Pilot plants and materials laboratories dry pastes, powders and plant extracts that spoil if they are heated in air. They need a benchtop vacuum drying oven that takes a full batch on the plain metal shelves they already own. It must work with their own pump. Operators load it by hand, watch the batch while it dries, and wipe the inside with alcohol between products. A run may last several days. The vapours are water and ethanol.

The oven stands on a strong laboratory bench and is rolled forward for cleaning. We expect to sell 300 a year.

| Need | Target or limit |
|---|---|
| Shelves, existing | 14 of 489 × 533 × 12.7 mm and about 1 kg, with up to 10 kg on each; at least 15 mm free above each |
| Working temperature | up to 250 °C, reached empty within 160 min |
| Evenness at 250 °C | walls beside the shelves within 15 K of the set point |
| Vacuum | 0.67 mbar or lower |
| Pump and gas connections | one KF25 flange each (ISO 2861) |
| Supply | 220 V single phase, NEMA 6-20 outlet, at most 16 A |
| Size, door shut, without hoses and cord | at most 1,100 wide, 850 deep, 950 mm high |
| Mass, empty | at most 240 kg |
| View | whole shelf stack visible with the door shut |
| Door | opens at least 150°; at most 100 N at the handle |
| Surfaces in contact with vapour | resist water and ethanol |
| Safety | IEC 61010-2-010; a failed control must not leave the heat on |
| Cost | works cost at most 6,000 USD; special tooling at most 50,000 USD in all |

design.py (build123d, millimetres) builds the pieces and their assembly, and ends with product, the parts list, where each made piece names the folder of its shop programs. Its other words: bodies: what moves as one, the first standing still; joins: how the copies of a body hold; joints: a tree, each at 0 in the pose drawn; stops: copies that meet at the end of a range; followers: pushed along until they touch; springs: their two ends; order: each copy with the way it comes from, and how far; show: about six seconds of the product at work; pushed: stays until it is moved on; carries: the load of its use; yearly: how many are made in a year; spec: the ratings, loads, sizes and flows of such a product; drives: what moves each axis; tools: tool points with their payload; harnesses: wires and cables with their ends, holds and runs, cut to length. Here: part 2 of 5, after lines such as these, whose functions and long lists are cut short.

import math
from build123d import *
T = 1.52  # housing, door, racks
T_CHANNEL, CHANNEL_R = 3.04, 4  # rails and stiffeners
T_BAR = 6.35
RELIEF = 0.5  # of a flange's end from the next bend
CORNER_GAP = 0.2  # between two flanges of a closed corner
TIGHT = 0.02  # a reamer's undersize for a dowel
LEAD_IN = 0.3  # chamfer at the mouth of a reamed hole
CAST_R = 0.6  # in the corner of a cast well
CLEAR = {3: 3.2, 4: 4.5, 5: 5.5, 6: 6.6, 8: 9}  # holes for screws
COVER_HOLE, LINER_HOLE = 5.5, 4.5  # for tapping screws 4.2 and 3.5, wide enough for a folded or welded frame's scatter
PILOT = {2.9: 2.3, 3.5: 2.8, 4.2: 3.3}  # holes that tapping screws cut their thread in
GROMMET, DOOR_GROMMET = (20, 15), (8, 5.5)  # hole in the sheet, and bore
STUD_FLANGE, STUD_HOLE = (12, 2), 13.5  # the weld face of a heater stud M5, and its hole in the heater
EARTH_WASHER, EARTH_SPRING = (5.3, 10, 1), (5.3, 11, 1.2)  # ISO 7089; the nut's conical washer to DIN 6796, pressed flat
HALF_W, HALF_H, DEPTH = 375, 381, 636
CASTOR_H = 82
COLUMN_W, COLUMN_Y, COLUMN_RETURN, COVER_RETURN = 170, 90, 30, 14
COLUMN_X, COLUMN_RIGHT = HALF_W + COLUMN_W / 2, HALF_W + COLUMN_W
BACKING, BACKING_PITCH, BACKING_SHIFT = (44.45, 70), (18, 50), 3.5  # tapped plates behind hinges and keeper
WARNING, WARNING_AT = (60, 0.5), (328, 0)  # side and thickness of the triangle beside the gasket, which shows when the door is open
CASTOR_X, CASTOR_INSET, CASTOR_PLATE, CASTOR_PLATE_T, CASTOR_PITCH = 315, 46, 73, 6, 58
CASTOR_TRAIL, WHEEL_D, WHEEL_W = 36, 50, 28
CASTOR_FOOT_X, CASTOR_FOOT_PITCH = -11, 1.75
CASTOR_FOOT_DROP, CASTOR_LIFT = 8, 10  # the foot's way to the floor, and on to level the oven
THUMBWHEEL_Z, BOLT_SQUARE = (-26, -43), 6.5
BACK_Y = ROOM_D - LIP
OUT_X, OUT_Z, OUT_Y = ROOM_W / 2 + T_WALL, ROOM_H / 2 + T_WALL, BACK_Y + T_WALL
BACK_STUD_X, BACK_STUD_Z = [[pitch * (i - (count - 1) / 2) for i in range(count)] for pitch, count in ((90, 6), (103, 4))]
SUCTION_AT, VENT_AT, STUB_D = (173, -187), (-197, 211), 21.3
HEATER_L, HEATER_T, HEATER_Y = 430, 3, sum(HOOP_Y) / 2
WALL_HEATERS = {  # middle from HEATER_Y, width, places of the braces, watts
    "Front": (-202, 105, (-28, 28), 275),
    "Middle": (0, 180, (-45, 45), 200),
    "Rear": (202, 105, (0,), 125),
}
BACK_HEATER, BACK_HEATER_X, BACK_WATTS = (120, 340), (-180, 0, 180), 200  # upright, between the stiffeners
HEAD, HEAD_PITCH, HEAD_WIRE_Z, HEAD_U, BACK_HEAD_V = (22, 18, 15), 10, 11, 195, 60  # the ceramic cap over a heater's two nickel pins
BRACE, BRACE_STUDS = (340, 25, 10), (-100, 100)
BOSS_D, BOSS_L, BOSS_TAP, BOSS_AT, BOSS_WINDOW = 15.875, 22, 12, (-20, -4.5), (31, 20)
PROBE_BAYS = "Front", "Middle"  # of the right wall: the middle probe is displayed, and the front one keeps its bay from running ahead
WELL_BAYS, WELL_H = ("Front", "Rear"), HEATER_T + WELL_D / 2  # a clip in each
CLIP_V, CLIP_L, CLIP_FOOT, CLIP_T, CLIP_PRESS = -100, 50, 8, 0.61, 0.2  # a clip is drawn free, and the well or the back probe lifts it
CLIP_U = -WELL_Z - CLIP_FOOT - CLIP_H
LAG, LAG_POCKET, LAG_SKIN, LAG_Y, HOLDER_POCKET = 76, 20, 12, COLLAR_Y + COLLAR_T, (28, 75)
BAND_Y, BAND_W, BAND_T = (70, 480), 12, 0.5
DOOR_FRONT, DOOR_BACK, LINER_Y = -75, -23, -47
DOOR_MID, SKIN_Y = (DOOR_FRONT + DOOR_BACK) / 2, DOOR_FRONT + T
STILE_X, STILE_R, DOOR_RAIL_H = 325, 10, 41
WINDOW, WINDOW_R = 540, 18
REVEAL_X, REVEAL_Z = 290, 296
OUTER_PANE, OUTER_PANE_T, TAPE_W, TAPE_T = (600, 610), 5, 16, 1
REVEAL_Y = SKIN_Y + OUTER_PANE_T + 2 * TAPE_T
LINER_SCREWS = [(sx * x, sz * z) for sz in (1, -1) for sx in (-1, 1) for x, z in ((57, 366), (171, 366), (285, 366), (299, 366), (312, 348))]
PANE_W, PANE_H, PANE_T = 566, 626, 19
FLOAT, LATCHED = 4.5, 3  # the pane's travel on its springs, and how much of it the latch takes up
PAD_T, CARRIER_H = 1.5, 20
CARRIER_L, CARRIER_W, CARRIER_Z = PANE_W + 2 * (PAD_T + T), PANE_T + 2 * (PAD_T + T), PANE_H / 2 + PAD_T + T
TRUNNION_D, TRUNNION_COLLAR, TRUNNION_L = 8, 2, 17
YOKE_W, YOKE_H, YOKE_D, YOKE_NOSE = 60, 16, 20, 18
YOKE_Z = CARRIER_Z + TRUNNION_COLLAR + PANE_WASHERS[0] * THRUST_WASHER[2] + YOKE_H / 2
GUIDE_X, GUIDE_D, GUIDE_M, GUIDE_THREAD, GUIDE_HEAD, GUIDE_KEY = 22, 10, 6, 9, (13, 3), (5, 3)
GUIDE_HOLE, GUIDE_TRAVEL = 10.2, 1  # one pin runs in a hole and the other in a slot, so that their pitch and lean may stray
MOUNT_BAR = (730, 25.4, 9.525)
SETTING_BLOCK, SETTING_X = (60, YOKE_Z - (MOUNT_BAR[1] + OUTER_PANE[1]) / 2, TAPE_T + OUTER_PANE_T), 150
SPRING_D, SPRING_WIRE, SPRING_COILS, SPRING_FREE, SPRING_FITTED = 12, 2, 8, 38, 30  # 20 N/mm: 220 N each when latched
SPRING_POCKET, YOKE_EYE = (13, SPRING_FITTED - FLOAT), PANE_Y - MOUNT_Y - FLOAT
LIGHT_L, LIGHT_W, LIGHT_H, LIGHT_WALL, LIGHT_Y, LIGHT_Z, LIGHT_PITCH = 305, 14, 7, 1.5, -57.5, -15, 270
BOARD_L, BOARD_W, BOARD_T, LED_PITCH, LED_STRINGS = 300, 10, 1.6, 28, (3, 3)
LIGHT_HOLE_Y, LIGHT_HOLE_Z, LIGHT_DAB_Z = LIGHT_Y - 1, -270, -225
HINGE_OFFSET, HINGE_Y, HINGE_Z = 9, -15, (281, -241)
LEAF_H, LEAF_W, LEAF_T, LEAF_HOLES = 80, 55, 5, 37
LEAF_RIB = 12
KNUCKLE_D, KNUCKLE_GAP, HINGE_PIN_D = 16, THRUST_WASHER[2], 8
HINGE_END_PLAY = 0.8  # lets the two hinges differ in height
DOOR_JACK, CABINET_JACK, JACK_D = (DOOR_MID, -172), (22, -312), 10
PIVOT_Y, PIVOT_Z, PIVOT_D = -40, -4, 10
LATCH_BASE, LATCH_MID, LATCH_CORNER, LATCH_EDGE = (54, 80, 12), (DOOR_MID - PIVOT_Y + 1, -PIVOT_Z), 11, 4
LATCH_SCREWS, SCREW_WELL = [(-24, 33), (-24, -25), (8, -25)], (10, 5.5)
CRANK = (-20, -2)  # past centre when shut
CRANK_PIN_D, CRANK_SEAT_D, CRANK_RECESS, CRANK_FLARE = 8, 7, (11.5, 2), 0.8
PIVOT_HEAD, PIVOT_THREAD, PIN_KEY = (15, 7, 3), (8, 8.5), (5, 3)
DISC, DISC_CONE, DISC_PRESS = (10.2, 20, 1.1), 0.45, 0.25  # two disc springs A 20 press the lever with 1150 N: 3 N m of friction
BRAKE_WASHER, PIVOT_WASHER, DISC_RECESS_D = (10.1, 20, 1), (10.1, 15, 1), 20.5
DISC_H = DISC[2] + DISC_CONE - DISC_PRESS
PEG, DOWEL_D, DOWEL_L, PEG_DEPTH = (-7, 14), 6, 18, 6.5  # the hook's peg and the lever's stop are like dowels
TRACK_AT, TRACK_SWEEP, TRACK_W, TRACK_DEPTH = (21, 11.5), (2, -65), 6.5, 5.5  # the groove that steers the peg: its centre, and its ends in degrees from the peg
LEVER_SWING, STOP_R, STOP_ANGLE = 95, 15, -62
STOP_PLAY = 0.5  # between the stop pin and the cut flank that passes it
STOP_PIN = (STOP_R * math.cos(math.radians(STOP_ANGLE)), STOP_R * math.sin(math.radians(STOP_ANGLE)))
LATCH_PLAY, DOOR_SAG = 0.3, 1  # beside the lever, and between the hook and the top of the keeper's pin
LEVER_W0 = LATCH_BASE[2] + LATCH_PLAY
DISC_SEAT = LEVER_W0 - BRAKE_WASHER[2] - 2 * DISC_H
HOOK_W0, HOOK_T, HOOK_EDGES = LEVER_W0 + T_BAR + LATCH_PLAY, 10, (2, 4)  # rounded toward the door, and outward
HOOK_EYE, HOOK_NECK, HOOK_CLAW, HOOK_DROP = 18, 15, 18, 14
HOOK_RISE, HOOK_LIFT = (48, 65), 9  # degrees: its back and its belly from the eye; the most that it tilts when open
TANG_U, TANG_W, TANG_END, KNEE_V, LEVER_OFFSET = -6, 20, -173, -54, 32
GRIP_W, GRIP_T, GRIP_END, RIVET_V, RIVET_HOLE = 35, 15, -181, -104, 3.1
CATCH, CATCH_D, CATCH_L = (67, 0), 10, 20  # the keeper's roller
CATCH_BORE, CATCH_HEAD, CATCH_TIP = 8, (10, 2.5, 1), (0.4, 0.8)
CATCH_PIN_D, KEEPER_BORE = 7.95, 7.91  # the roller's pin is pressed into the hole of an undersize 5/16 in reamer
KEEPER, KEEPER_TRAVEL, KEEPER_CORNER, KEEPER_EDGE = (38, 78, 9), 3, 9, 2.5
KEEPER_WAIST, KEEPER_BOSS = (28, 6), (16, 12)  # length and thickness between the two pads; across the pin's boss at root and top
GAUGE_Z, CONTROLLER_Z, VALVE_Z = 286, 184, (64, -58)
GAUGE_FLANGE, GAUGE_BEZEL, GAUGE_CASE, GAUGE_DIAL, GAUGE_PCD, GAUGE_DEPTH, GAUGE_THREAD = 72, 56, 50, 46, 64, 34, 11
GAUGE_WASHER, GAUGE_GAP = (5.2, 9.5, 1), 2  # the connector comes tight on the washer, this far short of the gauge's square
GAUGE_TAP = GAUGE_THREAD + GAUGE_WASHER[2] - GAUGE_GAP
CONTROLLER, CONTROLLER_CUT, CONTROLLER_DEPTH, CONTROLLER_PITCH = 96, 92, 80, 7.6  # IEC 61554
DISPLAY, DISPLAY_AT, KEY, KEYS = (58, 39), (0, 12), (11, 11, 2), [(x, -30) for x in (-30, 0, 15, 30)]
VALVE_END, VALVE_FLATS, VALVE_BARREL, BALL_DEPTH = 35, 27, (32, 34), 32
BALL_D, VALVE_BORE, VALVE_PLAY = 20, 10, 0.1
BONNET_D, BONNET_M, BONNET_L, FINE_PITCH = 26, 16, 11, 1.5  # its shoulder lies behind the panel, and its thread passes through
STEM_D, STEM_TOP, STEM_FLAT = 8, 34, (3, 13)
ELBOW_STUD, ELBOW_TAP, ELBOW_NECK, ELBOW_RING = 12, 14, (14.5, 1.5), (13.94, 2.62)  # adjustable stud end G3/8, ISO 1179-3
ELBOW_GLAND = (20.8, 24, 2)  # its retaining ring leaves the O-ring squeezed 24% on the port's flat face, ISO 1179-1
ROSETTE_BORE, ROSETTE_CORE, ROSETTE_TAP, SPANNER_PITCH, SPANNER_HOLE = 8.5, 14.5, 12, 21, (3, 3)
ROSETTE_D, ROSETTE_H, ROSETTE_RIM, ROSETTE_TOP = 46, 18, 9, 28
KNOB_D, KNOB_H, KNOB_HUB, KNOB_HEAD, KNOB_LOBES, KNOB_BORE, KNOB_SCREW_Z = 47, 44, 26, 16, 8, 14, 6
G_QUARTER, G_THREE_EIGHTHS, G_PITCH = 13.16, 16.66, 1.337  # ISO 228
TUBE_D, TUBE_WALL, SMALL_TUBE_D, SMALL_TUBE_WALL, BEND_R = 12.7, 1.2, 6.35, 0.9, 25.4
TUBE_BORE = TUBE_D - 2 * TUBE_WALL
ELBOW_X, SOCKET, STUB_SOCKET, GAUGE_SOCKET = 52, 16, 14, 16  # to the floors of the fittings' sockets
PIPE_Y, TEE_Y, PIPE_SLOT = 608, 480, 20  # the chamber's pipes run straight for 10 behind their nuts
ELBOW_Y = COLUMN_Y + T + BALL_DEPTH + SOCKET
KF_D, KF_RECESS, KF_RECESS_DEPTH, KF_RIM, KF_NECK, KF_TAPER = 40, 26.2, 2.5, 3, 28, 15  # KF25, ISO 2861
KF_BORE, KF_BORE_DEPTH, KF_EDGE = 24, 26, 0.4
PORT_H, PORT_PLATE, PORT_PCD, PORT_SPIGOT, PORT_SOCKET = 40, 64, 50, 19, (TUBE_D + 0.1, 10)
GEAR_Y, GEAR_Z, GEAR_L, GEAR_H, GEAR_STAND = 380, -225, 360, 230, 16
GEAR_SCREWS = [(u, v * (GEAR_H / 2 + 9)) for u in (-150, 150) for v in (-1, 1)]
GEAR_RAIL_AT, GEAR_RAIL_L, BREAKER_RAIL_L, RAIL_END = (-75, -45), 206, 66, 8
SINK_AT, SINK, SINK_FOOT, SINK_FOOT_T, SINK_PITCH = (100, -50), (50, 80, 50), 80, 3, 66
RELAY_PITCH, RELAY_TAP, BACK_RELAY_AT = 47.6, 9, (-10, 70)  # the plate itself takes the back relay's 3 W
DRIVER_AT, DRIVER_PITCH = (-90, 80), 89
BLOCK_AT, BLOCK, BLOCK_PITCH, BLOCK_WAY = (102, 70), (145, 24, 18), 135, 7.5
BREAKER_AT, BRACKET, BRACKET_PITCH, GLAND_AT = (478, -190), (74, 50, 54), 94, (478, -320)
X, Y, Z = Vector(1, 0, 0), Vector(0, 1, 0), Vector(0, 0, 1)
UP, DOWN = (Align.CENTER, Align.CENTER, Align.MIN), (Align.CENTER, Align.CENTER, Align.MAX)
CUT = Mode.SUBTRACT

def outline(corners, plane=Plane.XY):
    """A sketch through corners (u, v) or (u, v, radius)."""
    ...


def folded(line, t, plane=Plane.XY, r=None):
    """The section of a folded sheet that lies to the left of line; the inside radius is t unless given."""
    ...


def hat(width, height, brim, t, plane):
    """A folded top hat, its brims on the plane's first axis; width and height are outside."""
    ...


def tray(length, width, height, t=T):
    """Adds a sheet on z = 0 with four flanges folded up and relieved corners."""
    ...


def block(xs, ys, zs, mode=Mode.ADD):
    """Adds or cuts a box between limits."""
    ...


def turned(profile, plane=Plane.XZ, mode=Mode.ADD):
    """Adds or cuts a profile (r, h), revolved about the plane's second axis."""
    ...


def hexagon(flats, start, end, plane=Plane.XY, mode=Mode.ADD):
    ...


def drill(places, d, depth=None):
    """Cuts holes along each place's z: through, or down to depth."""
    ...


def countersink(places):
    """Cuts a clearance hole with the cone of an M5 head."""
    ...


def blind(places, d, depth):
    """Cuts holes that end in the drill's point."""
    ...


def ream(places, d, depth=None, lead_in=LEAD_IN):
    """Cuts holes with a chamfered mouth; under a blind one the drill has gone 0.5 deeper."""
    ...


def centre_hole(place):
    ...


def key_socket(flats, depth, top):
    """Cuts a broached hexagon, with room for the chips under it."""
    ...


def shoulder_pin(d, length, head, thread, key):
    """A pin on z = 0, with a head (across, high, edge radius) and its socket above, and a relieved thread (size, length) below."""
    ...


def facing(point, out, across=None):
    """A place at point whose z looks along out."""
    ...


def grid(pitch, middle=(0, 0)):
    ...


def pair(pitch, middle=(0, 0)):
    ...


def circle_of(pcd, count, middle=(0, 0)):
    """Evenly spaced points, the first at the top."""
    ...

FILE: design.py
# Heaters: ribbon on mica in a stainless sheath, supplied to size and flash-tested
def heater_plate(size, studs, head):
    """Adds the sheathed plate and its ceramic cap, under which nickel wires are spot-welded to two nickel pins from either side."""
    Box(*size, HEATER_T, align=UP)
    drill(studs, STUD_HOLE)
    with Locations((*head, HEATER_T)):
        Box(*HEAD, align=UP)


def make_wall_heater(bay):
    _, width, braces, _ = WALL_HEATERS[bay]
    with BuildPart() as heater:
        heater_plate((HEATER_L, width), [(u, v) for v in braces for u in BRACE_STUDS], (HEAD_U, 0))
        if bay in WELL_BAYS:
            drill([(CLIP_U, 0)], STUD_HOLE)
        if bay in PROBE_BAYS:
            with BuildSketch(), Locations((BOSS_AT[0], 0)):
                SlotOverall(*BOSS_WINDOW, rotation=90)
            extrude(amount=HEATER_T, mode=CUT)
    return heater.part


def make_back_heater():
    with BuildPart() as heater:
        heater_plate(BACK_HEATER, [(0, CLIP_V)] + [(u, v) for u in BACK_STUD_X[2:4] for v in BACK_STUD_Z], (0, BACK_HEAD_V))
    return heater.part


# Door
def make_door_skin():
    with BuildPart() as skin:
        extrude(folded([(-HALF_W, DOOR_BACK), (-HALF_W, DOOR_FRONT), (HALF_W, DOOR_FRONT), (HALF_W, DOOR_BACK)], T), amount=HALF_H, both=True)
        with BuildSketch(Plane.XZ.offset(-DOOR_FRONT)):
            RectangleRounded(WINDOW, WINDOW, WINDOW_R)
        extrude(amount=-T, mode=CUT)
        drill([facing((-HALF_W, *p), -X) for z in HINGE_Z for p in grid(BACKING_PITCH, (HINGE_Y - LEAF_HOLES, z))], CLEAR[5], T)
        drill([facing((-HALF_W, *DOOR_JACK), -X)], JACK_D, T)
        drill([facing((HALF_W, PIVOT_Y + u, PIVOT_Z + v), X) for u, v in LATCH_SCREWS], CLEAR[5], T)
    return skin.part


def make_door_stile():
    """Closes an upright edge of the door into a box that is deeper than its middle."""
    with BuildPart() as stile:
        extrude(folded([(HALF_W - T - STILE_X, 0), (0, 0), (0, SKIN_Y - DOOR_BACK)], T, r=STILE_R), amount=HALF_H - T, both=True)
        with BuildSketch(Plane.YZ):  # ways for the mount bars and the lights' wires
            with Locations(*[(SKIN_Y - DOOR_BACK, z) for z in (-YOKE_Z, YOKE_Z)]):
                Rectangle(2 * (MOUNT_BAR[2] + RELIEF), MOUNT_BAR[1] + 2 * RELIEF)
            with Locations(*[(LIGHT_HOLE_Y - DOOR_BACK, z) for z in (-LIGHT_HOLE_Z, LIGHT_HOLE_Z)]):
                Circle(DOOR_GROMMET[0] / 2)
        extrude(amount=T, mode=CUT)
    return stile.part


def make_stile_cap():
    width, depth = HALF_W - T - STILE_X, SKIN_Y - DOOR_BACK
    with BuildPart() as cap:
        extrude(outline([(0, 0, STILE_R + T), (0, depth), (width, depth, T), (width, 0)]), amount=T / 2, both=True)
    return cap.part


def make_door_rail():
    """Top or bottom edge of the door, with the flange that the liner is screwed to."""
    y = LINER_Y - T
    with BuildPart() as rail:
        extrude(folded([(y, -DOOR_RAIL_H), (y, 0), (SKIN_Y, 0)], T, Plane.YZ), amount=STILE_X, both=True)
        drill([facing((x, y, z - HALF_H), Y) for x, z in LINER_SCREWS if z > 0], PILOT[3.5], T)
    return rail.part


def make_mount_bar():
    with BuildPart() as bar:
        Box(*MOUNT_BAR, align=DOWN)
        drill(pair(2 * GUIDE_X), GUIDE_M)
    return bar.part


def make_latch_backing():
    with BuildPart() as plate:
        with Locations((DOOR_MID - PIVOT_Y, LATCH_MID[1])):
            Box(BACKING[0], LATCH_BASE[1], T_BAR, align=DOWN)
        drill(LATCH_SCREWS, 5)
    return plate.part


def make_door_liner():
    """Face on z = 0. Four reveals are folded out of its window and hold the outer pane."""
    depth, root = LINER_Y - REVEAL_Y, 2 * T + RELIEF
    with BuildPart() as liner:
        with BuildSketch():
            RectangleRounded(2 * STILE_X - 1, 2 * HALF_H - 2, 1)
            RectangleRounded(2 * (REVEAL_X + root), 2 * (REVEAL_Z + root), 2 * T, mode=CUT)
            with Locations((0, YOKE_Z), (0, -YOKE_Z)):
                RectangleRounded(YOKE_W + 2, YOKE_H + 2, 1, mode=CUT)
            with Locations(*LINER_SCREWS):
                Circle(LINER_HOLE / 2, mode=CUT)
        extrude(amount=T)
        upright = extrude(folded([(REVEAL_X, depth), (REVEAL_X, 0), (REVEAL_X + root, 0)], T, Plane.XZ), amount=REVEAL_Z, both=True)
        mirror(upright, about=Plane.YZ)
        level = extrude(folded([(REVEAL_Z, depth), (REVEAL_Z, 0), (REVEAL_Z + root, 0)], T, Plane.YZ), amount=REVEAL_X - depth, both=True)
        mirror(level, about=Plane.XZ)
        for s in (-1, 1):
            drill([facing((s * REVEAL_X, z, LINER_Y - LIGHT_Y), X * -s) for z, _ in pair(LIGHT_PITCH, (LIGHT_Z, 0))], PILOT[2.9], T)
            drill([facing((s * REVEAL_X, LIGHT_HOLE_Z, LINER_Y - LIGHT_HOLE_Y), X * -s)], DOOR_GROMMET[0], T)
    return liner.part


def make_window_tape():
    with BuildPart() as tape:
        with BuildSketch():
            RectangleRounded(*OUTER_PANE, 2)
            RectangleRounded(OUTER_PANE[0] - 2 * TAPE_W, OUTER_PANE[1] - 2 * TAPE_W, 2, mode=CUT)
        extrude(amount=TAPE_T)
    return tape.part


def make_setting_block():
    """The outer pane stands on two of these on the lower mount bar."""
    with BuildPart() as pad:
        Box(*SETTING_BLOCK, align=(Align.CENTER, Align.MIN, Align.MIN))
    return pad.part


def make_pane_carrier():
    """Its flanges reach past their bends and close the corners."""
    root, u, v = 2 * T + RELIEF, CARRIER_L / 2, CARRIER_W / 2
    with BuildPart() as carrier:
        tray(CARRIER_L, CARRIER_W, CARRIER_H)
        for i, j in grid((2, 2)):
            block((i * (u - root), i * u), (j * (v - T), j * v), (root, CARRIER_H))
            block((i * (u - T), i * u), (j * (v - root), j * (v - T - CORNER_GAP)), (root, CARRIER_H))
    return carrier.part


def make_carrier_pad():
    """A silicone U that keeps the glass off the steel."""
    u, v = PANE_T / 2 + PAD_T, CARRIER_H - T
    with BuildPart() as pad:
        extrude(outline([(-u, v), (-u, 0, T), (u, 0, T), (u, v), (PANE_T / 2, v), (PANE_T / 2, PAD_T), (-PANE_T / 2, PAD_T), (-PANE_T / 2, v)], Plane.YZ), amount=PANE_W / 2, both=True)
    return pad.part


def make_trunnion():
    r, top = TRUNNION_D / 2 - 0.03, TRUNNION_COLLAR + TRUNNION_L
    with BuildPart() as pin:
        turned([(0, 0), (7, 0), (7, TRUNNION_COLLAR), (r, TRUNNION_COLLAR), (r, top - 0.8), (r - 0.8, top), (0, top)])
    return pin.part


def yoke_outline():
    half = YOKE_NOSE / 2
    side = [(YOKE_W / 2, 0, 1), (YOKE_W / 2, YOKE_D, 1), (half, YOKE_D, 6), (half, YOKE_EYE + half, half - 0.5)]
    return outline(side + [(-u, v, r) for u, v, r in side[::-1]], Plane.XZ)


def make_yoke():
    """Slides on two pins against one spring, and carries a trunnion of the pane in its nose."""
    with BuildPart() as yoke:
        extrude(yoke_outline(), amount=YOKE_H / 2, both=True)
        ream([facing((-GUIDE_X, 0, 0), -Z)], GUIDE_HOLE)
        with BuildSketch(), Locations((GUIDE_X, 0)):
            SlotCenterToCenter(GUIDE_TRAVEL, GUIDE_HOLE)
        extrude(amount=YOKE_D, mode=CUT)
        drill([facing((0, 0, 0), -Z)], *SPRING_POCKET)
        ream([facing((0, s * YOKE_H / 2, YOKE_EYE), Y * s) for s in (-1, 1)], TRUNNION_D)
    return yoke.part


def make_guide_pin():
    """A shoulder screw; its head stops the yoke."""
    r, crest, root, tip = GUIDE_D / 2 - 0.04, GUIDE_M / 2, GUIDE_M / 2 - 0.7, -GUIDE_THREAD
    rim, head = GUIDE_HEAD[0] / 2, FLOAT + YOKE_D
    top = head + GUIDE_HEAD[1]
    with BuildPart() as pin:
        turned([(0, tip), (root, tip), (crest, tip + 0.7), (crest, -2), (root, -2), (root, 0), (r - LEAD_IN, 0), (r, LEAD_IN), (r, head), (rim, head), (rim, top, 0.8), (0, top)])
        key_socket(*GUIDE_KEY, top)
    return pin.part


def make_pane_spring():
    return ring(SPRING_D - 2 * SPRING_WIRE, SPRING_D, SPRING_FITTED)


def make_light_channel():
    with BuildPart() as rail:
        Box(LIGHT_L, LIGHT_W, LIGHT_H, align=UP)
        with Locations((0, 0, LIGHT_WALL)):
            Box(LIGHT_L, LIGHT_W - 2 * LIGHT_WALL, LIGHT_H, align=UP, mode=CUT)
        drill(pair(LIGHT_PITCH), CLEAR[3])
    return rail.part


def make_light_board():
    """Three strings of three white LEDs and a resistor: 12 V, 2 W."""
    with BuildPart() as board:
        Box(BOARD_L, BOARD_W, BOARD_T, align=UP)
        drill(pair(LIGHT_PITCH), CLEAR[3])
    return board.part


# Hinges and latch
KNUCKLES = [(-LEAF_H / 2, -LEAF_H / 4 - KNUCKLE_GAP / 2), (KNUCKLE_GAP / 2, LEAF_H / 4 - KNUCKLE_GAP / 2)]
LEAF_SCREWS = [(HINGE_OFFSET - LEAF_T, *p) for p in grid(BACKING_PITCH, (LEAF_HOLES, 0))]


def leaf_casting(stock=0):
    """Its rib meets the other leaf's when the door is wide open; stock stands on the faces that carry the washers."""
    face, r = HINGE_OFFSET - LEAF_T, KNUCKLE_D / 2
    with BuildPart() as leaf:
        block((face, HINGE_OFFSET), (r + 0.5, LEAF_W), (-LEAF_H / 2, LEAF_H / 2))
        fillet(leaf.edges().filter_by(Axis.X).group_by(Axis.Y)[-1], 6)
        flank = [(0, LEAF_RIB / 2, 2), (face, LEAF_RIB / 2, 1), (face, LEAF_RIB), (HINGE_OFFSET, LEAF_RIB)]
        extrude(outline([(x, -z, *rest) for x, z, *rest in flank[::-1]] + flank, Plane.XZ.offset(-LEAF_W)), amount=LEAF_W - r / 2 - 1, dir=-Y)
        block((-r, 2 * r), (0, r + 0.5), (-LEAF_H / 2, KNUCKLES[1][0]), CUT)
        for low, high in KNUCKLES:
            with BuildSketch(Plane.XY.offset(low)) as knuckle:
                Circle(r)
                Polygon((0, 0), (r, 0), (HINGE_OFFSET, 4), (HINGE_OFFSET, r + 4), (face, r + 4), (face, r + 1), (0, r), align=None)
                fillet(knuckle.vertices().sort_by_distance((face, r + 1, 0))[0], 1.5)
            extrude(amount=high - low)
            if stock:
                with Locations((0, 0, high)):
                    Cylinder(r - 1, stock, align=UP)
                block((face, r - 1), (0, r + 1), (high, high + stock))
    return leaf.part


def make_hinge_leaf():
    """The same leaf serves cabinet and door."""
    with BuildPart() as leaf:
        add(leaf_casting())
        ream([(0, 0, KNUCKLES[1][1])], HINGE_PIN_D)
        countersink([facing(p, -X) for p in LEAF_SCREWS])
    return leaf.part


def make_hinge_pin(stock=0):
    """stock: left on the journal for the grinder."""
    r, groove = HINGE_PIN_D / 2 - 0.025 + stock, -LEAF_H - HINGE_END_PLAY  # groove for DIN 6799 size 6
    with BuildPart() as pin:
        turned([(0, 2.5), (0, groove - 3), (r - 0.6, groove - 3), (r, groove - 2.4), (r, groove - 0.8), (3, groove - 0.8), (3, groove), (r, groove), (r, 0), (6, 0), (6, 2.5, 1.5)])
        centre_hole(facing((0, 0, groove - 3), -Z))
    return pin.part


def latch_casting(stock=0):
    """A rounded block with a well for each screw; stock stands on its back."""
    with BuildPart() as base:
        with BuildSketch(Plane.XY.offset(-stock)), Locations(LATCH_MID):
            RectangleRounded(*LATCH_BASE[:2], LATCH_CORNER)
        extrude(amount=LATCH_BASE[2] + stock)
        fillet(base.edges().group_by(Axis.Z)[-1], LATCH_EDGE)
        drill([(u, v, LATCH_BASE[2]) for u, v in LATCH_SCREWS], *SCREW_WELL)
        fillet(base.edges(Select.LAST).group_by(Axis.Z)[0], CAST_R)
    return base.part


def track_line():
    """The middle of the curved groove in which the hook's peg rises."""
    u, v = PEG[0] - TRACK_AT[0], PEG[1] - TRACK_AT[1]
    with BuildLine():
        return CenterArc(TRACK_AT, math.hypot(u, v), math.degrees(math.atan2(v, u)) + TRACK_SWEEP[1], TRACK_SWEEP[0] - TRACK_SWEEP[1])


def make_latch_base():
    t = LATCH_BASE[2]
    with BuildPart() as base:
        add(latch_casting())
        with BuildSketch(Plane.XY.offset(t)):
            SlotArc(track_line(), TRACK_W)
        extrude(amount=-TRACK_DEPTH, mode=CUT)
        drill(LATCH_SCREWS, CLEAR[5])
        drill([(0, 0)], PIVOT_THREAD[0])
        drill([(0, 0, t)], DISC_RECESS_D, t - DISC_SEAT)
        ream([(*STOP_PIN, t)], DOWEL_D - TIGHT)
    return base.part


def lever_section(start, end, grow=0):
    """The cranked lever seen from the front, from v = start down to end, grown on both faces."""
    shift = grow * math.tan(math.pi / 8)
    line = [(end, LEVER_OFFSET - grow), (KNEE_V - LEVER_OFFSET - shift, LEVER_OFFSET - grow), (KNEE_V - shift, -grow), (start, -grow)]
    return folded(line, T_BAR + 2 * grow, Plane.YZ.offset(TANG_U), r=10 - grow)


def make_latch_lever():
    front, rear, short = TANG_U - TANG_W / 2, TANG_U + TANG_W / 2, math.degrees(STOP_PLAY / STOP_R)
    with BuildPart() as lever:
        shape = [(front, TANG_END, 4), (rear, TANG_END, 4), (rear, -42, 20), (7, -14), (16, -4), (12.5, 14.5, 1.5), (0, 11, 10), (-29, 7, 8), (-29, -11, 8), (-12, -11, 4), (front, -42, 20)]
        extrude(outline(shape), amount=LEVER_OFFSET + T_BAR)
        extrude(lever_section(30, TANG_END), amount=40, both=True, mode=Mode.INTERSECT)
        with BuildSketch():  # the stop pin's way: only its two ends meet the pin
            with BuildLine(mode=Mode.PRIVATE):
                way = CenterArc((0, 0), STOP_R, STOP_ANGLE + short, LEVER_SWING - 2 * short)
            SlotArc(way, DOWEL_D + 2 * STOP_PLAY)
        extrude(amount=T_BAR, mode=CUT)
        ream([facing((0, 0, 0), -Z)], PIVOT_D)
        drill([facing((*CRANK, 0), -Z)], *CRANK_RECESS)
        drill([CRANK], CRANK_PIN_D)
        drill([(TANG_U, RIVET_V)], RIVET_HOLE)
    return lever.part


def hook_casting():
    """From its eye on the crank it arches over the lever's pivot, and ends in a claw whose flare leads the roller in."""
    u, v, r = CATCH[0] + CATCH_D / 2 + 0.1, CATCH[1] + CATCH_D / 2 + DOOR_SAG, CATCH_D / 2
    crest, nose = PIVOT_HEAD[0] / 2 + 1, u + HOOK_CLAW
    eye = [Vector(CRANK) + (Y * side).rotate(Axis.Z, rise) * HOOK_EYE / 2 for side, rise in zip((1, -1), HOOK_RISE)]
    back, belly = [(p.X + (top - p.Y) / math.tan(math.radians(rise)), top) for p, top, rise in zip(eye, (crest + HOOK_NECK, crest), HOOK_RISE)]
    claw = [(u, v, r), (u, -2, 12), (u + 4, -HOOK_DROP - 2, 4.5), (nose, -7, 12), (nose, v + HOOK_NECK - 4, 18), (CATCH[0] - 8, v + HOOK_NECK, 120)]
    with BuildPart() as hook:
        with BuildSketch():
            add(outline([*[(p.X, p.Y) for p in eye], (*belly, 8), *claw, (*back, 28)]))
            with Locations(CRANK):
                Circle(HOOK_EYE / 2)
        extrude(amount=HOOK_T)
        for side, edge in zip((0, -1), HOOK_EDGES):
            fillet(hook.edges().group_by(Axis.Z)[side], edge)
    return hook.part


def make_latch_hook():
    with BuildPart() as hook:
        add(hook_casting())
        ream([facing((*CRANK, 0), -Z)], CRANK_SEAT_D)
        ream([(*CRANK, HOOK_T)], CRANK_SEAT_D, lead_in=CRANK_FLARE)
        ream([facing((*PEG, 0), -Z)], DOWEL_D - TIGHT, PEG_DEPTH)
    return hook.part


def make_crank_pin(riveted=True):
    """Runs in the lever, is pressed into the hook, and is riveted flush in its countersink."""
    run, seat, shoulder = CRANK_PIN_D / 2 - 0.03, CRANK_SEAT_D / 2 + 0.015, T_BAR + LATCH_PLAY
    top = shoulder + HOOK_T
    end = [(seat, top - CRANK_FLARE), (seat + CRANK_FLARE, top), (0, top)] if riveted else [(seat, top - 0.35), (seat - 0.3, top + 0.25), (0, top + 0.25)]
    with BuildPart() as pin:
        turned([(0, 0.2), (5.5, 0.2), (5.5, 1.9), (run, 1.9), (run, shoulder), (seat, shoulder), *end])
    return pin.part


def make_lever_pivot():
    """Its shoulder comes tight on the floor of the base's recess, and so sets the disc springs' force."""
    return shoulder_pin(PIVOT_D - 0.06, LEVER_W0 + T_BAR + PIVOT_WASHER[2] - DISC_SEAT, PIVOT_HEAD, PIVOT_THREAD, PIN_KEY)


def make_lever_spring():
    """A disc spring as fitted, DISC_PRESS lower than when free."""
    bore, outside, t = DISC
    with BuildPart() as disc:
        turned([(outside / 2, 0), (outside / 2, t), (bore / 2, DISC_H), (bore / 2, DISC_H - t)])
    return disc.part


def make_keeper_pin():
    """It stops a door that is swung to with the lever down, so its whole section goes through the keeper. Pressed in flush with the back, it leaves the roller its end play."""
    (across, high, edge), (taper, lead) = CATCH_HEAD, CATCH_TIP
    r, tip, head = CATCH_PIN_D / 2, -KEEPER[2], CATCH_L + 2 * LATCH_PLAY
    with BuildPart() as pin:
        turned([(0, tip), (r - taper, tip), (r, tip + lead), (r, head), (across / 2, head), (across / 2, head + high, edge), (0, head + high)])
    return pin.part


def make_lever_grip():
    """Hard rubber, 90 Shore A. The lever's tang lies along its y axis, and reaches nearly to its end."""
    knee, half = KNEE_V - LEVER_OFFSET, GRIP_T / 2
    with BuildPart() as grip:
        side = [(GRIP_W / 2 - 1, GRIP_END, 12), (GRIP_W / 2, knee - 4, 20), (GRIP_W / 2 - 4, knee + 12)]
        extrude(outline(side + [(-c[0], *c[1:]) for c in side[::-1]]), amount=half, both=True)
        fillet(grip.edges().filter_by(Plane.XY).filter_by(lambda e: e.center().Y < knee + 11), 4)
        extrude(outline([(knee - 4, half), (knee + 13, -half), (knee + 13, half)], Plane.YZ), amount=GRIP_W, both=True, mode=CUT)
        block((-TANG_W / 2, TANG_W / 2), (TANG_END - 2, 0), (-T_BAR / 2, T_BAR / 2), CUT)
        block((-TANG_W / 2 - 1.2, TANG_W / 2 + 1.2), (knee - 8, 0), (-half, T_BAR / 2 + 1.2), CUT)
        drill([(0, RIVET_V)], RIVET_HOLE)
    return grip.part


def keeper_casting(stock=0):
    """Two pads for the screws, and between them a thin waist with the pin's boss. Its slots set how hard the pane is drawn onto the gasket; stock stands on its back."""
    (width, height, t), (length, thin) = KEEPER, KEEPER_WAIST
    flank = [(length / 2 + t - thin, t), (length / 2, thin, 4)]
    with BuildPart() as keeper:
        with BuildSketch(Plane.XY.offset(-stock)):
            RectangleRounded(width, height, KEEPER_CORNER)
        extrude(amount=t + stock)
        fillet(keeper.edges().group_by(Axis.Z)[-1], KEEPER_EDGE)
        extrude(outline(flank + [(-c[0], *c[1:]) for c in flank[::-1]], Plane.YZ), amount=width, both=True, mode=CUT)
        with Locations((0, 0, thin)):
            Cone(KEEPER_BOSS[0] / 2, KEEPER_BOSS[1] / 2, t - thin, align=UP)
        fillet(keeper.edges(Select.LAST).group_by(Axis.Z)[0], KEEPER_EDGE)
        with BuildSketch(Plane.XY.offset(t)), Locations(*grid(BACKING_PITCH)):
            SlotCenterToCenter(KEEPER_TRAVEL, SCREW_WELL[0])
        extrude(amount=-SCREW_WELL[1], mode=CUT)
        fillet(keeper.edges(Select.LAST).group_by(Axis.Z)[0], CAST_R)
        with BuildSketch(), Locations(*grid(BACKING_PITCH)):
            SlotCenterToCenter(KEEPER_TRAVEL, CLEAR[5])
        extrude(amount=t, both=True, mode=CUT)
    return keeper.part


def make_keeper():
    with BuildPart() as keeper:
        add(keeper_casting())
        ream([facing((0, 0, 0), -Z)], KEEPER_BORE)
    return keeper.part

# Valves and pipes: the ball's middle is the origin, the stem points to +z, the flow runs along x
def make_valve_body():
    with BuildPart() as body:
        hexagon(VALVE_FLATS, -VALVE_END, VALVE_END, Plane.YZ)
        Cylinder(VALVE_BARREL[0] / 2, VALVE_BARREL[1], rotation=(0, 90, 0))
        Cylinder(BONNET_D / 2, BALL_DEPTH, align=UP)
        Cylinder(BONNET_M / 2, BALL_DEPTH + BONNET_L, align=UP)
        drill([facing((s * VALVE_END, 0, 0), X * s) for s in (-1, 1)], G_THREE_EIGHTHS, ELBOW_TAP)
        Sphere((BALL_D + VALVE_PLAY) / 2, mode=CUT)
        drill([facing((0, 0, 0), X)], VALVE_BORE)
        Cylinder((STEM_D + VALVE_PLAY) / 2, BALL_DEPTH + BONNET_L, align=UP, mode=CUT)
    return body.part


def make_valve_stem():
    """With its ball, which stands shut, and a flat for the knob's screw."""
    r, top = STEM_D / 2 - 0.03, BALL_DEPTH + STEM_TOP
    with BuildPart() as stem:
        Sphere(BALL_D / 2)
        turned([(0, 0), (r, 0), (r, top - 0.5), (r - 0.5, top), (0, top)])
        drill([facing((0, 0, 0), Y)], VALVE_BORE)
        block((-r, r), (-STEM_FLAT[0], -STEM_D), (top - STEM_FLAT[1], top), CUT)
    return stem.part


def make_valve_rosette():
    """The valve's panel nut."""
    r, back = ROSETTE_D / 2, [facing((0, 0, 0), -Z)]
    with BuildPart() as rosette:
        turned([(0, 0), (r, 0), (r, ROSETTE_RIM, 8), (ROSETTE_TOP / 2, ROSETTE_H, 5), (0, ROSETTE_H)])
        drill(back, ROSETTE_BORE)
        drill(back, BONNET_M - FINE_PITCH, ROSETTE_CORE)
        drill(back, BONNET_M, ROSETTE_TAP)
        blind([(u, 0, ROSETTE_H) for u, _ in pair(SPANNER_PITCH)], *SPANNER_HOLE)  # for a pin spanner
    return rosette.part


def make_kf_port():
    """KF25 flange to ISO 2861, with a socket for the pipe."""
    root = PORT_H - KF_RIM - (KF_D - KF_NECK) / 2 * math.tan(math.radians(KF_TAPER))
    spigot, tip = PORT_SPIGOT / 2, -PORT_SOCKET[1]
    with BuildPart() as port:
        turned([(0, tip), (spigot - 1.5, tip), (spigot, tip + 3), (spigot, T_CHANNEL), (KF_NECK / 2, T_CHANNEL), (KF_NECK / 2, root), (KF_D / 2, PORT_H - KF_RIM, KF_EDGE), (KF_D / 2, PORT_H, KF_EDGE), (0, PORT_H)])
        drill([(0, 0)], VALVE_BORE)
        drill([facing((0, 0, tip), -Z)], *PORT_SOCKET)
        blind([(0, 0, PORT_H)], KF_BORE, KF_BORE_DEPTH)
        drill([(0, 0, PORT_H)], KF_RECESS, KF_RECESS_DEPTH)
    return port.part


def make_port_plate():
    """Welded under the port's shoulder and screwed to the service panel."""
    with BuildPart() as plate:
        add(ring(PORT_SPIGOT + 0.2, PORT_PLATE, T_CHANNEL))
        drill(circle_of(PORT_PCD, 3), CLEAR[4])
    return plate.part


def pipe(route, d=TUBE_D, wall=TUBE_WALL):
    """A tube bent along route, whose first point is its origin."""
    points = [Vector(p) - Vector(route[0]) for p in route]
    with BuildPart() as tube:
        with BuildLine():
            FilletPolyline(*points, radius=BEND_R)
        with BuildSketch(Plane(points[0], z_dir=points[1])):
            Circle(d / 2)
            Circle(d / 2 - wall, mode=CUT)
        sweep()
    return tube.part


INLET_X, STUB_Y = COLUMN_X - ELBOW_X, BACK_Y + STUB_SOCKET
SUCTION_ROUTE = [(SUCTION_AT[0], STUB_Y, SUCTION_AT[1]), (SUCTION_AT[0], PIPE_Y, SUCTION_AT[1]), (INLET_X, PIPE_Y, SUCTION_AT[1]), (INLET_X, PIPE_Y, VALVE_Z[0]), (INLET_X, ELBOW_Y, VALVE_Z[0])]
VENT_ROUTE = [(VENT_AT[0], STUB_Y, VENT_AT[1]), (VENT_AT[0], PIPE_Y, VENT_AT[1]), (COLUMN_X, PIPE_Y, VENT_AT[1]), (COLUMN_X, TEE_Y + SOCKET, VENT_AT[1])]
DROP_ROUTE = [(COLUMN_X, TEE_Y, VENT_AT[1] - SOCKET), (COLUMN_X, TEE_Y, VALVE_Z[1]), (INLET_X, TEE_Y - 80, VALVE_Z[1]), (INLET_X, ELBOW_Y, VALVE_Z[1])]
GAUGE_ROUTE = [(COLUMN_X, TEE_Y - SOCKET, VENT_AT[1]), (COLUMN_X, TEE_Y - 100, VENT_AT[1]), (COLUMN_X, TEE_Y - 175, GAUGE_Z), (COLUMN_X, COLUMN_Y + GAUGE_DEPTH + GAUGE_GAP + GAUGE_SOCKET, GAUGE_Z)]


def make_suction_pipe():
    return pipe(SUCTION_ROUTE)


def make_vent_pipe():
    return pipe(VENT_ROUTE)


def make_drop_pipe():
    return pipe(DROP_ROUTE)


def make_gauge_pipe():
    return pipe(GAUGE_ROUTE, SMALL_TUBE_D, SMALL_TUBE_WALL)


def make_port_pipe():
    return ring(TUBE_BORE, TUBE_D, DEPTH - ELBOW_Y)


# Carriers of the switchgear
GEAR_RAIL_SCREWS = pair(GEAR_RAIL_L - 2 * RAIL_END, GEAR_RAIL_AT)
BREAKER_RAIL_SCREWS = pair(BREAKER_RAIL_L - 2 * RAIL_END)
RELAY_SCREWS = [(0, v, SINK[2]) for v, _ in pair(RELAY_PITCH)]
BACK_RELAY_SCREWS = [(BACK_RELAY_AT[0], BACK_RELAY_AT[1] + v) for v, _ in pair(RELAY_PITCH)]


def make_gear_plate():
    with BuildPart() as plate:
        extrude(hat(GEAR_H, GEAR_STAND, 16, T, Plane.YZ), amount=GEAR_L / 2, both=True)
        drill(GEAR_SCREWS, COVER_HOLE)
        drill(GEAR_RAIL_SCREWS + pair(SINK_PITCH, SINK_AT) + BACK_RELAY_SCREWS, PILOT[4.2])
        drill(pair(DRIVER_PITCH, DRIVER_AT) + pair(BLOCK_PITCH, BLOCK_AT), PILOT[3.5])
    return plate.part


def make_breaker_bracket():
    width, length, height = BRACKET
    with BuildPart() as bracket:
        extrude(hat(width, height, 17, T, Plane.XZ), amount=length / 2, both=True)
        drill(pair(BRACKET_PITCH) + BREAKER_RAIL_SCREWS, PILOT[4.2])
    return bracket.part


def make_heat_sink():
    """A length of finned section for the walls' relay's 13 W; the fins stand upright."""
    width, length, height = SINK
    with BuildPart() as sink:
        with BuildSketch(Plane.XZ) as section:
            Rectangle(SINK_FOOT, SINK_FOOT_T, align=(Align.CENTER, Align.MIN))
            Rectangle(8, height, align=(Align.CENTER, Align.MIN))
            with Locations((0, height - 2.5)):
                Rectangle(width, 5)
            with Locations((0, height / 2 - 1)), GridLocations(0, 9, 1, 4):
                Rectangle(width, 2)
            fillet(section.vertices(), 0.8)
        extrude(amount=length / 2, both=True)
        drill(pair(SINK_PITCH), CLEAR[4])
        drill(RELAY_SCREWS, 4, RELAY_TAP)
        blind(RELAY_SCREWS, 3.3, RELAY_TAP + 2.1)
    return sink.part


# Standard parts
def ring(bore, outside, height):
    with BuildPart() as washer:
        Cylinder(outside / 2, height, align=UP)
        Cylinder(bore / 2, height, align=UP, mode=CUT)
    return washer.part


def shank(d, length):
    return [(0, -length), (0.4 * d, -length), (d / 2, 0.1 * d - length)]


def cross_recess(head, top):
    with Locations((0, 0, top)):
        Box(0.5 * head, 0.12 * head, top, mode=CUT)
        Box(0.12 * head, 0.5 * head, top, mode=CUT)


def make_pan_screw(d, length, head, high, pointed=False):
    tip = [(0, -length), (0.1 * d, -length), (d / 2, 0.8 * d - length)] if pointed else shank(d, length)
    with BuildPart() as screw:
        turned(tip + [(d / 2, 0), (head / 2, 0), (head / 2, high, 0.55 * high), (0, high)])
        cross_recess(head, high)
    return screw.part


def make_truss_screw(d, length, head, high):
    with BuildPart() as screw:
        turned(shank(d, length) + [(d / 2, 0), (head / 2, 0), (head / 2, 0.15 * high), (0.35 * head, high, 1.7 * high), (0, high)])
        cross_recess(head, high)
    return screw.part


def make_countersunk_screw(d, length, head, key):
    with BuildPart() as screw:
        turned(shank(d, length) + [(d / 2, (d - head) / 2), (head / 2, 0), (0, 0)])
        hexagon(key, -0.44 * d, 0, mode=CUT)
    return screw.part


def make_cap_screw(d, length, head, key):
    with BuildPart() as screw:
        turned(shank(d, length) + [(d / 2, 0), (head / 2, 0), (head / 2, d, 0.1 * d), (0, d)])
        hexagon(key, 0.45 * d, d, mode=CUT)
    return screw.part


def make_carriage_bolt(d, length, head, high, neck):
    with BuildPart() as bolt:
        turned(shank(d, length) + [(d / 2, -neck - 1), (0.45 * d, -neck - 1), (0.45 * d, 0), (head / 2, 0), (head / 4, high, 2 * high), (0, high)])
        Box(d, d, neck, align=DOWN)
    return bolt.part


def make_set_screw(d, length):
    with BuildPart() as screw:
        turned(shank(d, length) + [(d / 2, 0), (0, 0)])
        hexagon(d / 2, -0.58 * d, 0, mode=CUT)
    return screw.part


def make_nut(d, flats, high):
    with BuildPart() as nut:
        hexagon(flats, 0, high)
        drill([(0, 0)], d)
    return nut.part


def make_flange_nut(d, flats, high, flange):
    with BuildPart() as nut:
        add(make_nut(d, flats, high))
        turned([(d / 2, 0), (flange / 2, 0), (flange / 2, 0.2 * d), (d / 2, 0.45 * d)])
    return nut.part


def make_earth_nut():
    with BuildPart() as nut:
        add(ring(*EARTH_SPRING))
        with Locations((0, 0, EARTH_SPRING[2])):
            add(make_nut(5, 8, 4.7))
    return nut.part


def make_weld_nut(d, flats, high):
    with BuildPart() as nut:
        Box(flats, flats, high, align=UP)
        drill([(0, 0)], d)
    return nut.part


def make_weld_stud(d, length, flange, high):
    with BuildPart() as stud:
        turned([(0, 0), (flange / 2, 0), (flange / 2, high - 0.25), (flange / 2 - 0.25, high), (d / 2, high), (d / 2, length - 0.5), (d / 2 - 0.5, length), (0, length)])
    return stud.part


def make_dowel(d, length):
    with BuildPart() as pin:
        Cylinder(d / 2, length, align=UP)
        chamfer(pin.edges().filter_by(GeomType.CIRCLE), 0.1 * d)
    return pin.part


def make_spring_pin(d, length):
    with BuildPart() as pin:
        add(make_dowel(d, length))
        drill([(0, 0)], 0.6 * d)
        block((0, d), (-0.1 * d, 0.1 * d), (0, length), CUT)
    return pin.part


def make_rivet(d, grip):
    with BuildPart() as rivet:
        turned([(0, -grip - 0.6 * d), (0.875 * d, -grip - 0.6 * d, 0.58 * d), (0.875 * d, -grip), (d / 2, -grip), (d / 2, 0), (0.875 * d, 0), (0.875 * d, 0.6 * d, 0.58 * d), (0, 0.6 * d)])
    return rivet.part


def make_e_clip():
    with BuildPart() as clip:
        add(ring(6, 12, 0.7))
        block((0, 6), (-2.6, 2.6), (0, 0.7), CUT)
    return clip.part


def make_o_ring(bore, cord):
    with BuildPart() as seal:
        Torus((bore + cord) / 2, cord / 2)
    return seal.part


def make_pane(width, height, t):
    with BuildPart() as pane:
        Box(width, height, t)
        chamfer(pane.edges(), t / 20)
    return pane.part


def make_warning_label():
    """A yellow triangle, printed with the sign for a hot surface."""
    side, t = WARNING
    u, v = side / 2, side * math.sqrt(3) / 4
    with BuildPart() as label:
        extrude(outline([(-u, -v, 3), (u, -v, 3), (0, v, 3)]), amount=t)
    return label.part


def make_lever_sleeve():
    with BuildPart() as sleeve:
        extrude(lever_section(KNEE_V + 7, KNEE_V - LEVER_OFFSET - 7, 1), amount=TANG_W / 2 + 1, both=True)
        extrude(lever_section(0, TANG_END), amount=TANG_W / 2, both=True, mode=CUT)
        split(bisect_by=Plane.XZ.offset(-KNEE_V))
    return sleeve.part


def make_lagging_band():
    with BuildPart() as band:
        with BuildSketch():
            RectangleRounded(2 * (OUT_X + LAG + BAND_T), 2 * (OUT_Z + LAG + BAND_T), BAND_T)
            Rectangle(2 * (OUT_X + LAG), 2 * (OUT_Z + LAG), mode=CUT)
        extrude(amount=BAND_W / 2, both=True)
    return band.part


# Levelling castor: the plate's top is z = 0, the wheel trails at +x
AXLE = (CASTOR_TRAIL, 0, WHEEL_D / 2 - CASTOR_H)


def make_castor_plate():
    with BuildPart() as plate:
        with BuildSketch():
            RectangleRounded(CASTOR_PLATE, CASTOR_PLATE, 7)
        extrude(amount=-CASTOR_PLATE_T)
        turned([(0, -19), (11, -19), (11, -16), (8, -16), (8, -12.5), (28, -12.5), (28, 0), (0, 0)])
        drill(grid((CASTOR_PITCH, CASTOR_PITCH)), CLEAR[6])
    return plate.part


def make_castor_body():
    with BuildPart() as body:
        extrude(outline([(-37, -66, 10), (18, -66), (24, -72, 8), (52, -72, 13), (50, -32, 14), (33, -12.5, 5), (-39, -12.5, 5)], Plane.XZ), amount=32, both=True)
        extrude(outline([(-38, -27, 26), (14, -27, 30), (34, -20, 20), (55, -20), (55, 20), (34, 20, 20), (14, 27, 30), (-38, 27, 26)]), amount=-CASTOR_H, mode=Mode.INTERSECT)
        turned([(0, -19.1), (11.05, -19.1), (11.05, -15.95), (8.05, -15.95), (8.05, 0), (0, 0)], mode=CUT)
        extrude(outline([(-29, -50, 4), (8, -50, 4), (8, -26, 4), (-29, -26, 4)], Plane.XZ), amount=32, both=True, mode=CUT)
        drill([(CASTOR_FOOT_X, 0, THUMBWHEEL_Z[0])], 44, 24)
        drill([(CASTOR_FOOT_X, 0, THUMBWHEEL_Z[0] + 5)], 12.1, 45)
        drill([(CASTOR_FOOT_X, 0, -60)], 42, 20)
        with Locations(facing(AXLE, Y)):
            Cylinder(WHEEL_D / 2 + 2, WHEEL_W + 1, mode=CUT)
            Cylinder(4, 40)
        turned([(0, -22), (7, -22, 1.8), (7, -20), (4, -20), (4, 20), (7, 20), (7, 22, 1.8), (0, 22)], Plane(AXLE))  # the axle's riveted heads
    return body.part


def make_castor_wheel():
    with BuildPart() as wheel:
        turned([(4.05, -WHEEL_W / 2), (WHEEL_D / 2, -WHEEL_W / 2, 6), (WHEEL_D / 2, WHEEL_W / 2, 6), (4.05, WHEEL_W / 2)])
    return wheel.part


def make_castor_foot():
    sole = CASTOR_FOOT_DROP - CASTOR_H
    with BuildPart() as foot:
        turned([(0, sole), (20, sole, 2), (20, -60), (6, -60), (6, THUMBWHEEL_Z[0] + 5), (0, THUMBWHEEL_Z[0] + 5)])
    return foot.part


def make_castor_thumbwheel():
    with BuildPart() as wheel:
        with BuildSketch(Plane.XY.offset(THUMBWHEEL_Z[1])):
            Circle(21)
            Circle(6, mode=CUT)
            with PolarLocations(22, 12):
                Circle(3.5, mode=CUT)
        extrude(amount=THUMBWHEEL_Z[0] - THUMBWHEEL_Z[1])
    return wheel.part


# Twin-ferrule tube fittings
def ferrule_end(floor, out, d=TUBE_D):
    """Adds a neck and its nut, with the socket for a tube whose end lies at floor."""
    flats, length = (22.2, 22) if d == TUBE_D else (14.3, 15)
    place = facing(floor, out)
    with Locations(place * Pos(0, 0, -7)):
        Cylinder(0.42 * flats, length, align=UP)
    hexagon(flats, 0.25 * length, length, Plane(place))
    drill([place * Pos(0, 0, length)], d, length)


def make_weld_connector():
    """Its z = 0 lies flush with the chamber's inside."""
    with BuildPart() as stub:
        Cylinder(STUB_D / 2, STUB_SOCKET, align=UP)
        ferrule_end((0, 0, STUB_SOCKET), Z)
        turned([(0, 0), (8.5, 0), (8, 8), (TUBE_BORE / 2, 10), (TUBE_BORE / 2, STUB_SOCKET), (0, STUB_SOCKET)], mode=CUT)
    return stub.part


ELBOW_SHOULDER = VALVE_END - ELBOW_X


def make_elbow():
    """It is turned to face its pipe; then the lock nut sets the back-up washer and the retaining ring on the valve's face, round the O-ring on the plain neck."""
    neck, start, crest = ELBOW_NECK[0] / 2, -ELBOW_NECK[1], G_THREE_EIGHTHS / 2
    bore, rim, gland = ELBOW_GLAND[0] / 2, ELBOW_GLAND[1] / 2, ELBOW_GLAND[2]
    with BuildPart() as elbow:
        Box(20, 20, 20)
        stud = [(0, -ELBOW_STUD), (crest - 1, -ELBOW_STUD), (crest, 1 - ELBOW_STUD), (crest, start), (neck, start), (neck, gland),
                (bore, gland), (bore, 0), (rim, 0), (rim, gland + 1), (crest, gland + 1), (crest, gland + 6), (0, gland + 6)]
        turned(stud, Plane((ELBOW_SHOULDER, 0, 0), Z, Y))
        hexagon(22.2, ELBOW_SHOULDER + gland + 1, -10.5, Plane.YZ)
        ferrule_end((0, 0, -SOCKET), -Z)
        drill([facing((6, 0, 0), X)], TUBE_BORE + 0.5, 40)
        drill([(0, 0, 0)], TUBE_BORE, SOCKET)
    return elbow.part


def make_tee():
    with BuildPart() as tee:
        Box(20, 20, 20)
        ferrule_end((0, SOCKET, 0), Y)
        ferrule_end((0, 0, -SOCKET), -Z)
        ferrule_end((0, -SOCKET, 0), -Y, SMALL_TUBE_D)
        drill([facing((0, SOCKET, 0), Y)], TUBE_BORE + 0.5, SOCKET + 6)
        drill([(0, 0, 0)], TUBE_BORE, SOCKET)
        drill([facing((0, 0, 0), Y)], 4.8, SOCKET)
    return tee.part


def make_gauge_connector():
    with BuildPart() as connector:
        hexagon(19, 0, GAUGE_SOCKET - 2)
        ferrule_end((0, 0, GAUGE_SOCKET), Z, SMALL_TUBE_D)
        drill([facing((0, 0, 0), -Z)], G_QUARTER, GAUGE_TAP)
        drill([(0, 0)], 4.8)
    return connector.part


# Controls: the panel's face is z = 0
def make_gauge_case():
    with BuildPart() as case:
        turned([(1.25, -GAUGE_DEPTH - GAUGE_THREAD), (G_QUARTER / 2, -GAUGE_DEPTH - GAUGE_THREAD), (G_QUARTER / 2, -26), (GAUGE_CASE / 2, -26, 2), (GAUGE_CASE / 2, 0), (GAUGE_FLANGE / 2, 0), (GAUGE_FLANGE / 2, 2, 1), (GAUGE_BEZEL / 2, 2),
                (GAUGE_BEZEL / 2, 8, 3), (GAUGE_DIAL / 2, 8, 1), (GAUGE_DIAL / 2, 6), (GAUGE_CASE / 2, 6), (GAUGE_CASE / 2, 4), (GAUGE_DIAL / 2, 4),
                (GAUGE_DIAL / 2, 0), (0.75, 0), (0.75, 3.5), (0, 3.5), (0, -26), (1.25, -26)])
        block((-7, 7), (-7, 7), (-GAUGE_DEPTH, -26))
        drill(circle_of(GAUGE_PCD, 3), 3.2)
    return case.part


def make_gauge_dial():
    with BuildPart() as dial:
        with BuildSketch():
            Circle(GAUGE_DIAL / 2)
            Circle(0.75, mode=CUT)
            with PolarLocations(19.5, 31, -45, 270, endpoint=True):
                Rectangle(2, 0.3, mode=CUT)
            with PolarLocations(18.5, 7, -45, 270, endpoint=True):
                Rectangle(4, 0.7, mode=CUT)
        extrude(amount=0.5)
    return dial.part


def make_gauge_hand():
    with BuildPart() as hand:
        with BuildSketch(Plane.XY.offset(2)):
            Circle(2.5)
            with Locations(Rot(0, 0, -135)):
                Polygon((-2, -8), (2, -8), (0.9, 0), (0.2, 19), (-0.2, 19), (-0.9, 0), align=None)
        extrude(amount=0.5)
        with Locations((0, 0, 0.55)):
            Cylinder(1.8, 3.4, align=UP)
        drill([(0, 0)], 1.56)
    return hand.part


def make_gauge_window():
    with BuildPart() as window:
        with Locations((0, 0, 4)):
            Cylinder(GAUGE_CASE / 2, 2, align=UP)
    return window.part


def make_controller_case():
    body = CONTROLLER_CUT - 0.6
    with BuildPart() as case:
        Box(CONTROLLER, CONTROLLER, 6, align=UP)
        chamfer(case.edges().group_by(Axis.Z)[-1], 1.5)
        with Locations((0, 0, 5)):
            Box(CONTROLLER - 8, CONTROLLER - 8, 1, align=UP, mode=CUT)
        Box(body, body, CONTROLLER_DEPTH, align=DOWN)
        with Locations((0, 0, -CONTROLLER_DEPTH)), GridLocations(body - 10, CONTROLLER_PITCH, 2, 10):
            Box(7, CONTROLLER_PITCH - 1, 3, align=UP, mode=CUT)  # screw terminals
    return case.part


def make_controller_face():
    with BuildPart() as face:
        Box(CONTROLLER - 8, CONTROLLER - 8, 1, align=UP)
        with Locations(DISPLAY_AT):
            Box(*DISPLAY, 1, align=UP, mode=CUT)
        with BuildSketch():
            with Locations(*KEYS):
                RectangleRounded(*KEY)
        extrude(amount=1, mode=CUT)
    return face.part


def make_controller_key():
    with BuildPart() as key:
        with BuildSketch():
            RectangleRounded(*KEY)
        extrude(amount=2.2)
        fillet(key.edges().group_by(Axis.Z)[-1], 0.8)
    return key.part


def make_controller_display():
    with BuildPart() as display:
        Box(*DISPLAY, 0.6, align=UP)
    return display.part


def make_controller_clamp():
    with BuildPart() as clamp:
        Box(CONTROLLER_CUT + 4, CONTROLLER_CUT + 4, 12, align=DOWN)
        Box(CONTROLLER_CUT - 0.6, CONTROLLER_CUT - 0.6, 12, align=DOWN, mode=CUT)
    return clamp.part


def make_knob():
    r, hub, neck = KNOB_D / 2, KNOB_HUB / 2, KNOB_H - KNOB_HEAD
    with BuildPart() as knob:
        with BuildSketch() as star:
            Circle(r)
            with PolarLocations(r + 7.5, KNOB_LOBES, 180 / KNOB_LOBES):
                Circle(10, mode=CUT)
            fillet(star.vertices(), 4)
        extrude(amount=KNOB_H)
        turned([(0, 0), (hub, 0), (hub, neck - 8, 12), (r + 1, neck), (r + 1, KNOB_H - 5), (10, KNOB_H, 30), (0, KNOB_H)], mode=Mode.INTERSECT)
        drill([facing((0, 0, 0), -Z)], STEM_D, KNOB_BORE)
        drill([facing((0, -hub, KNOB_SCREW_Z), -Y)], 4, hub)
    return knob.part
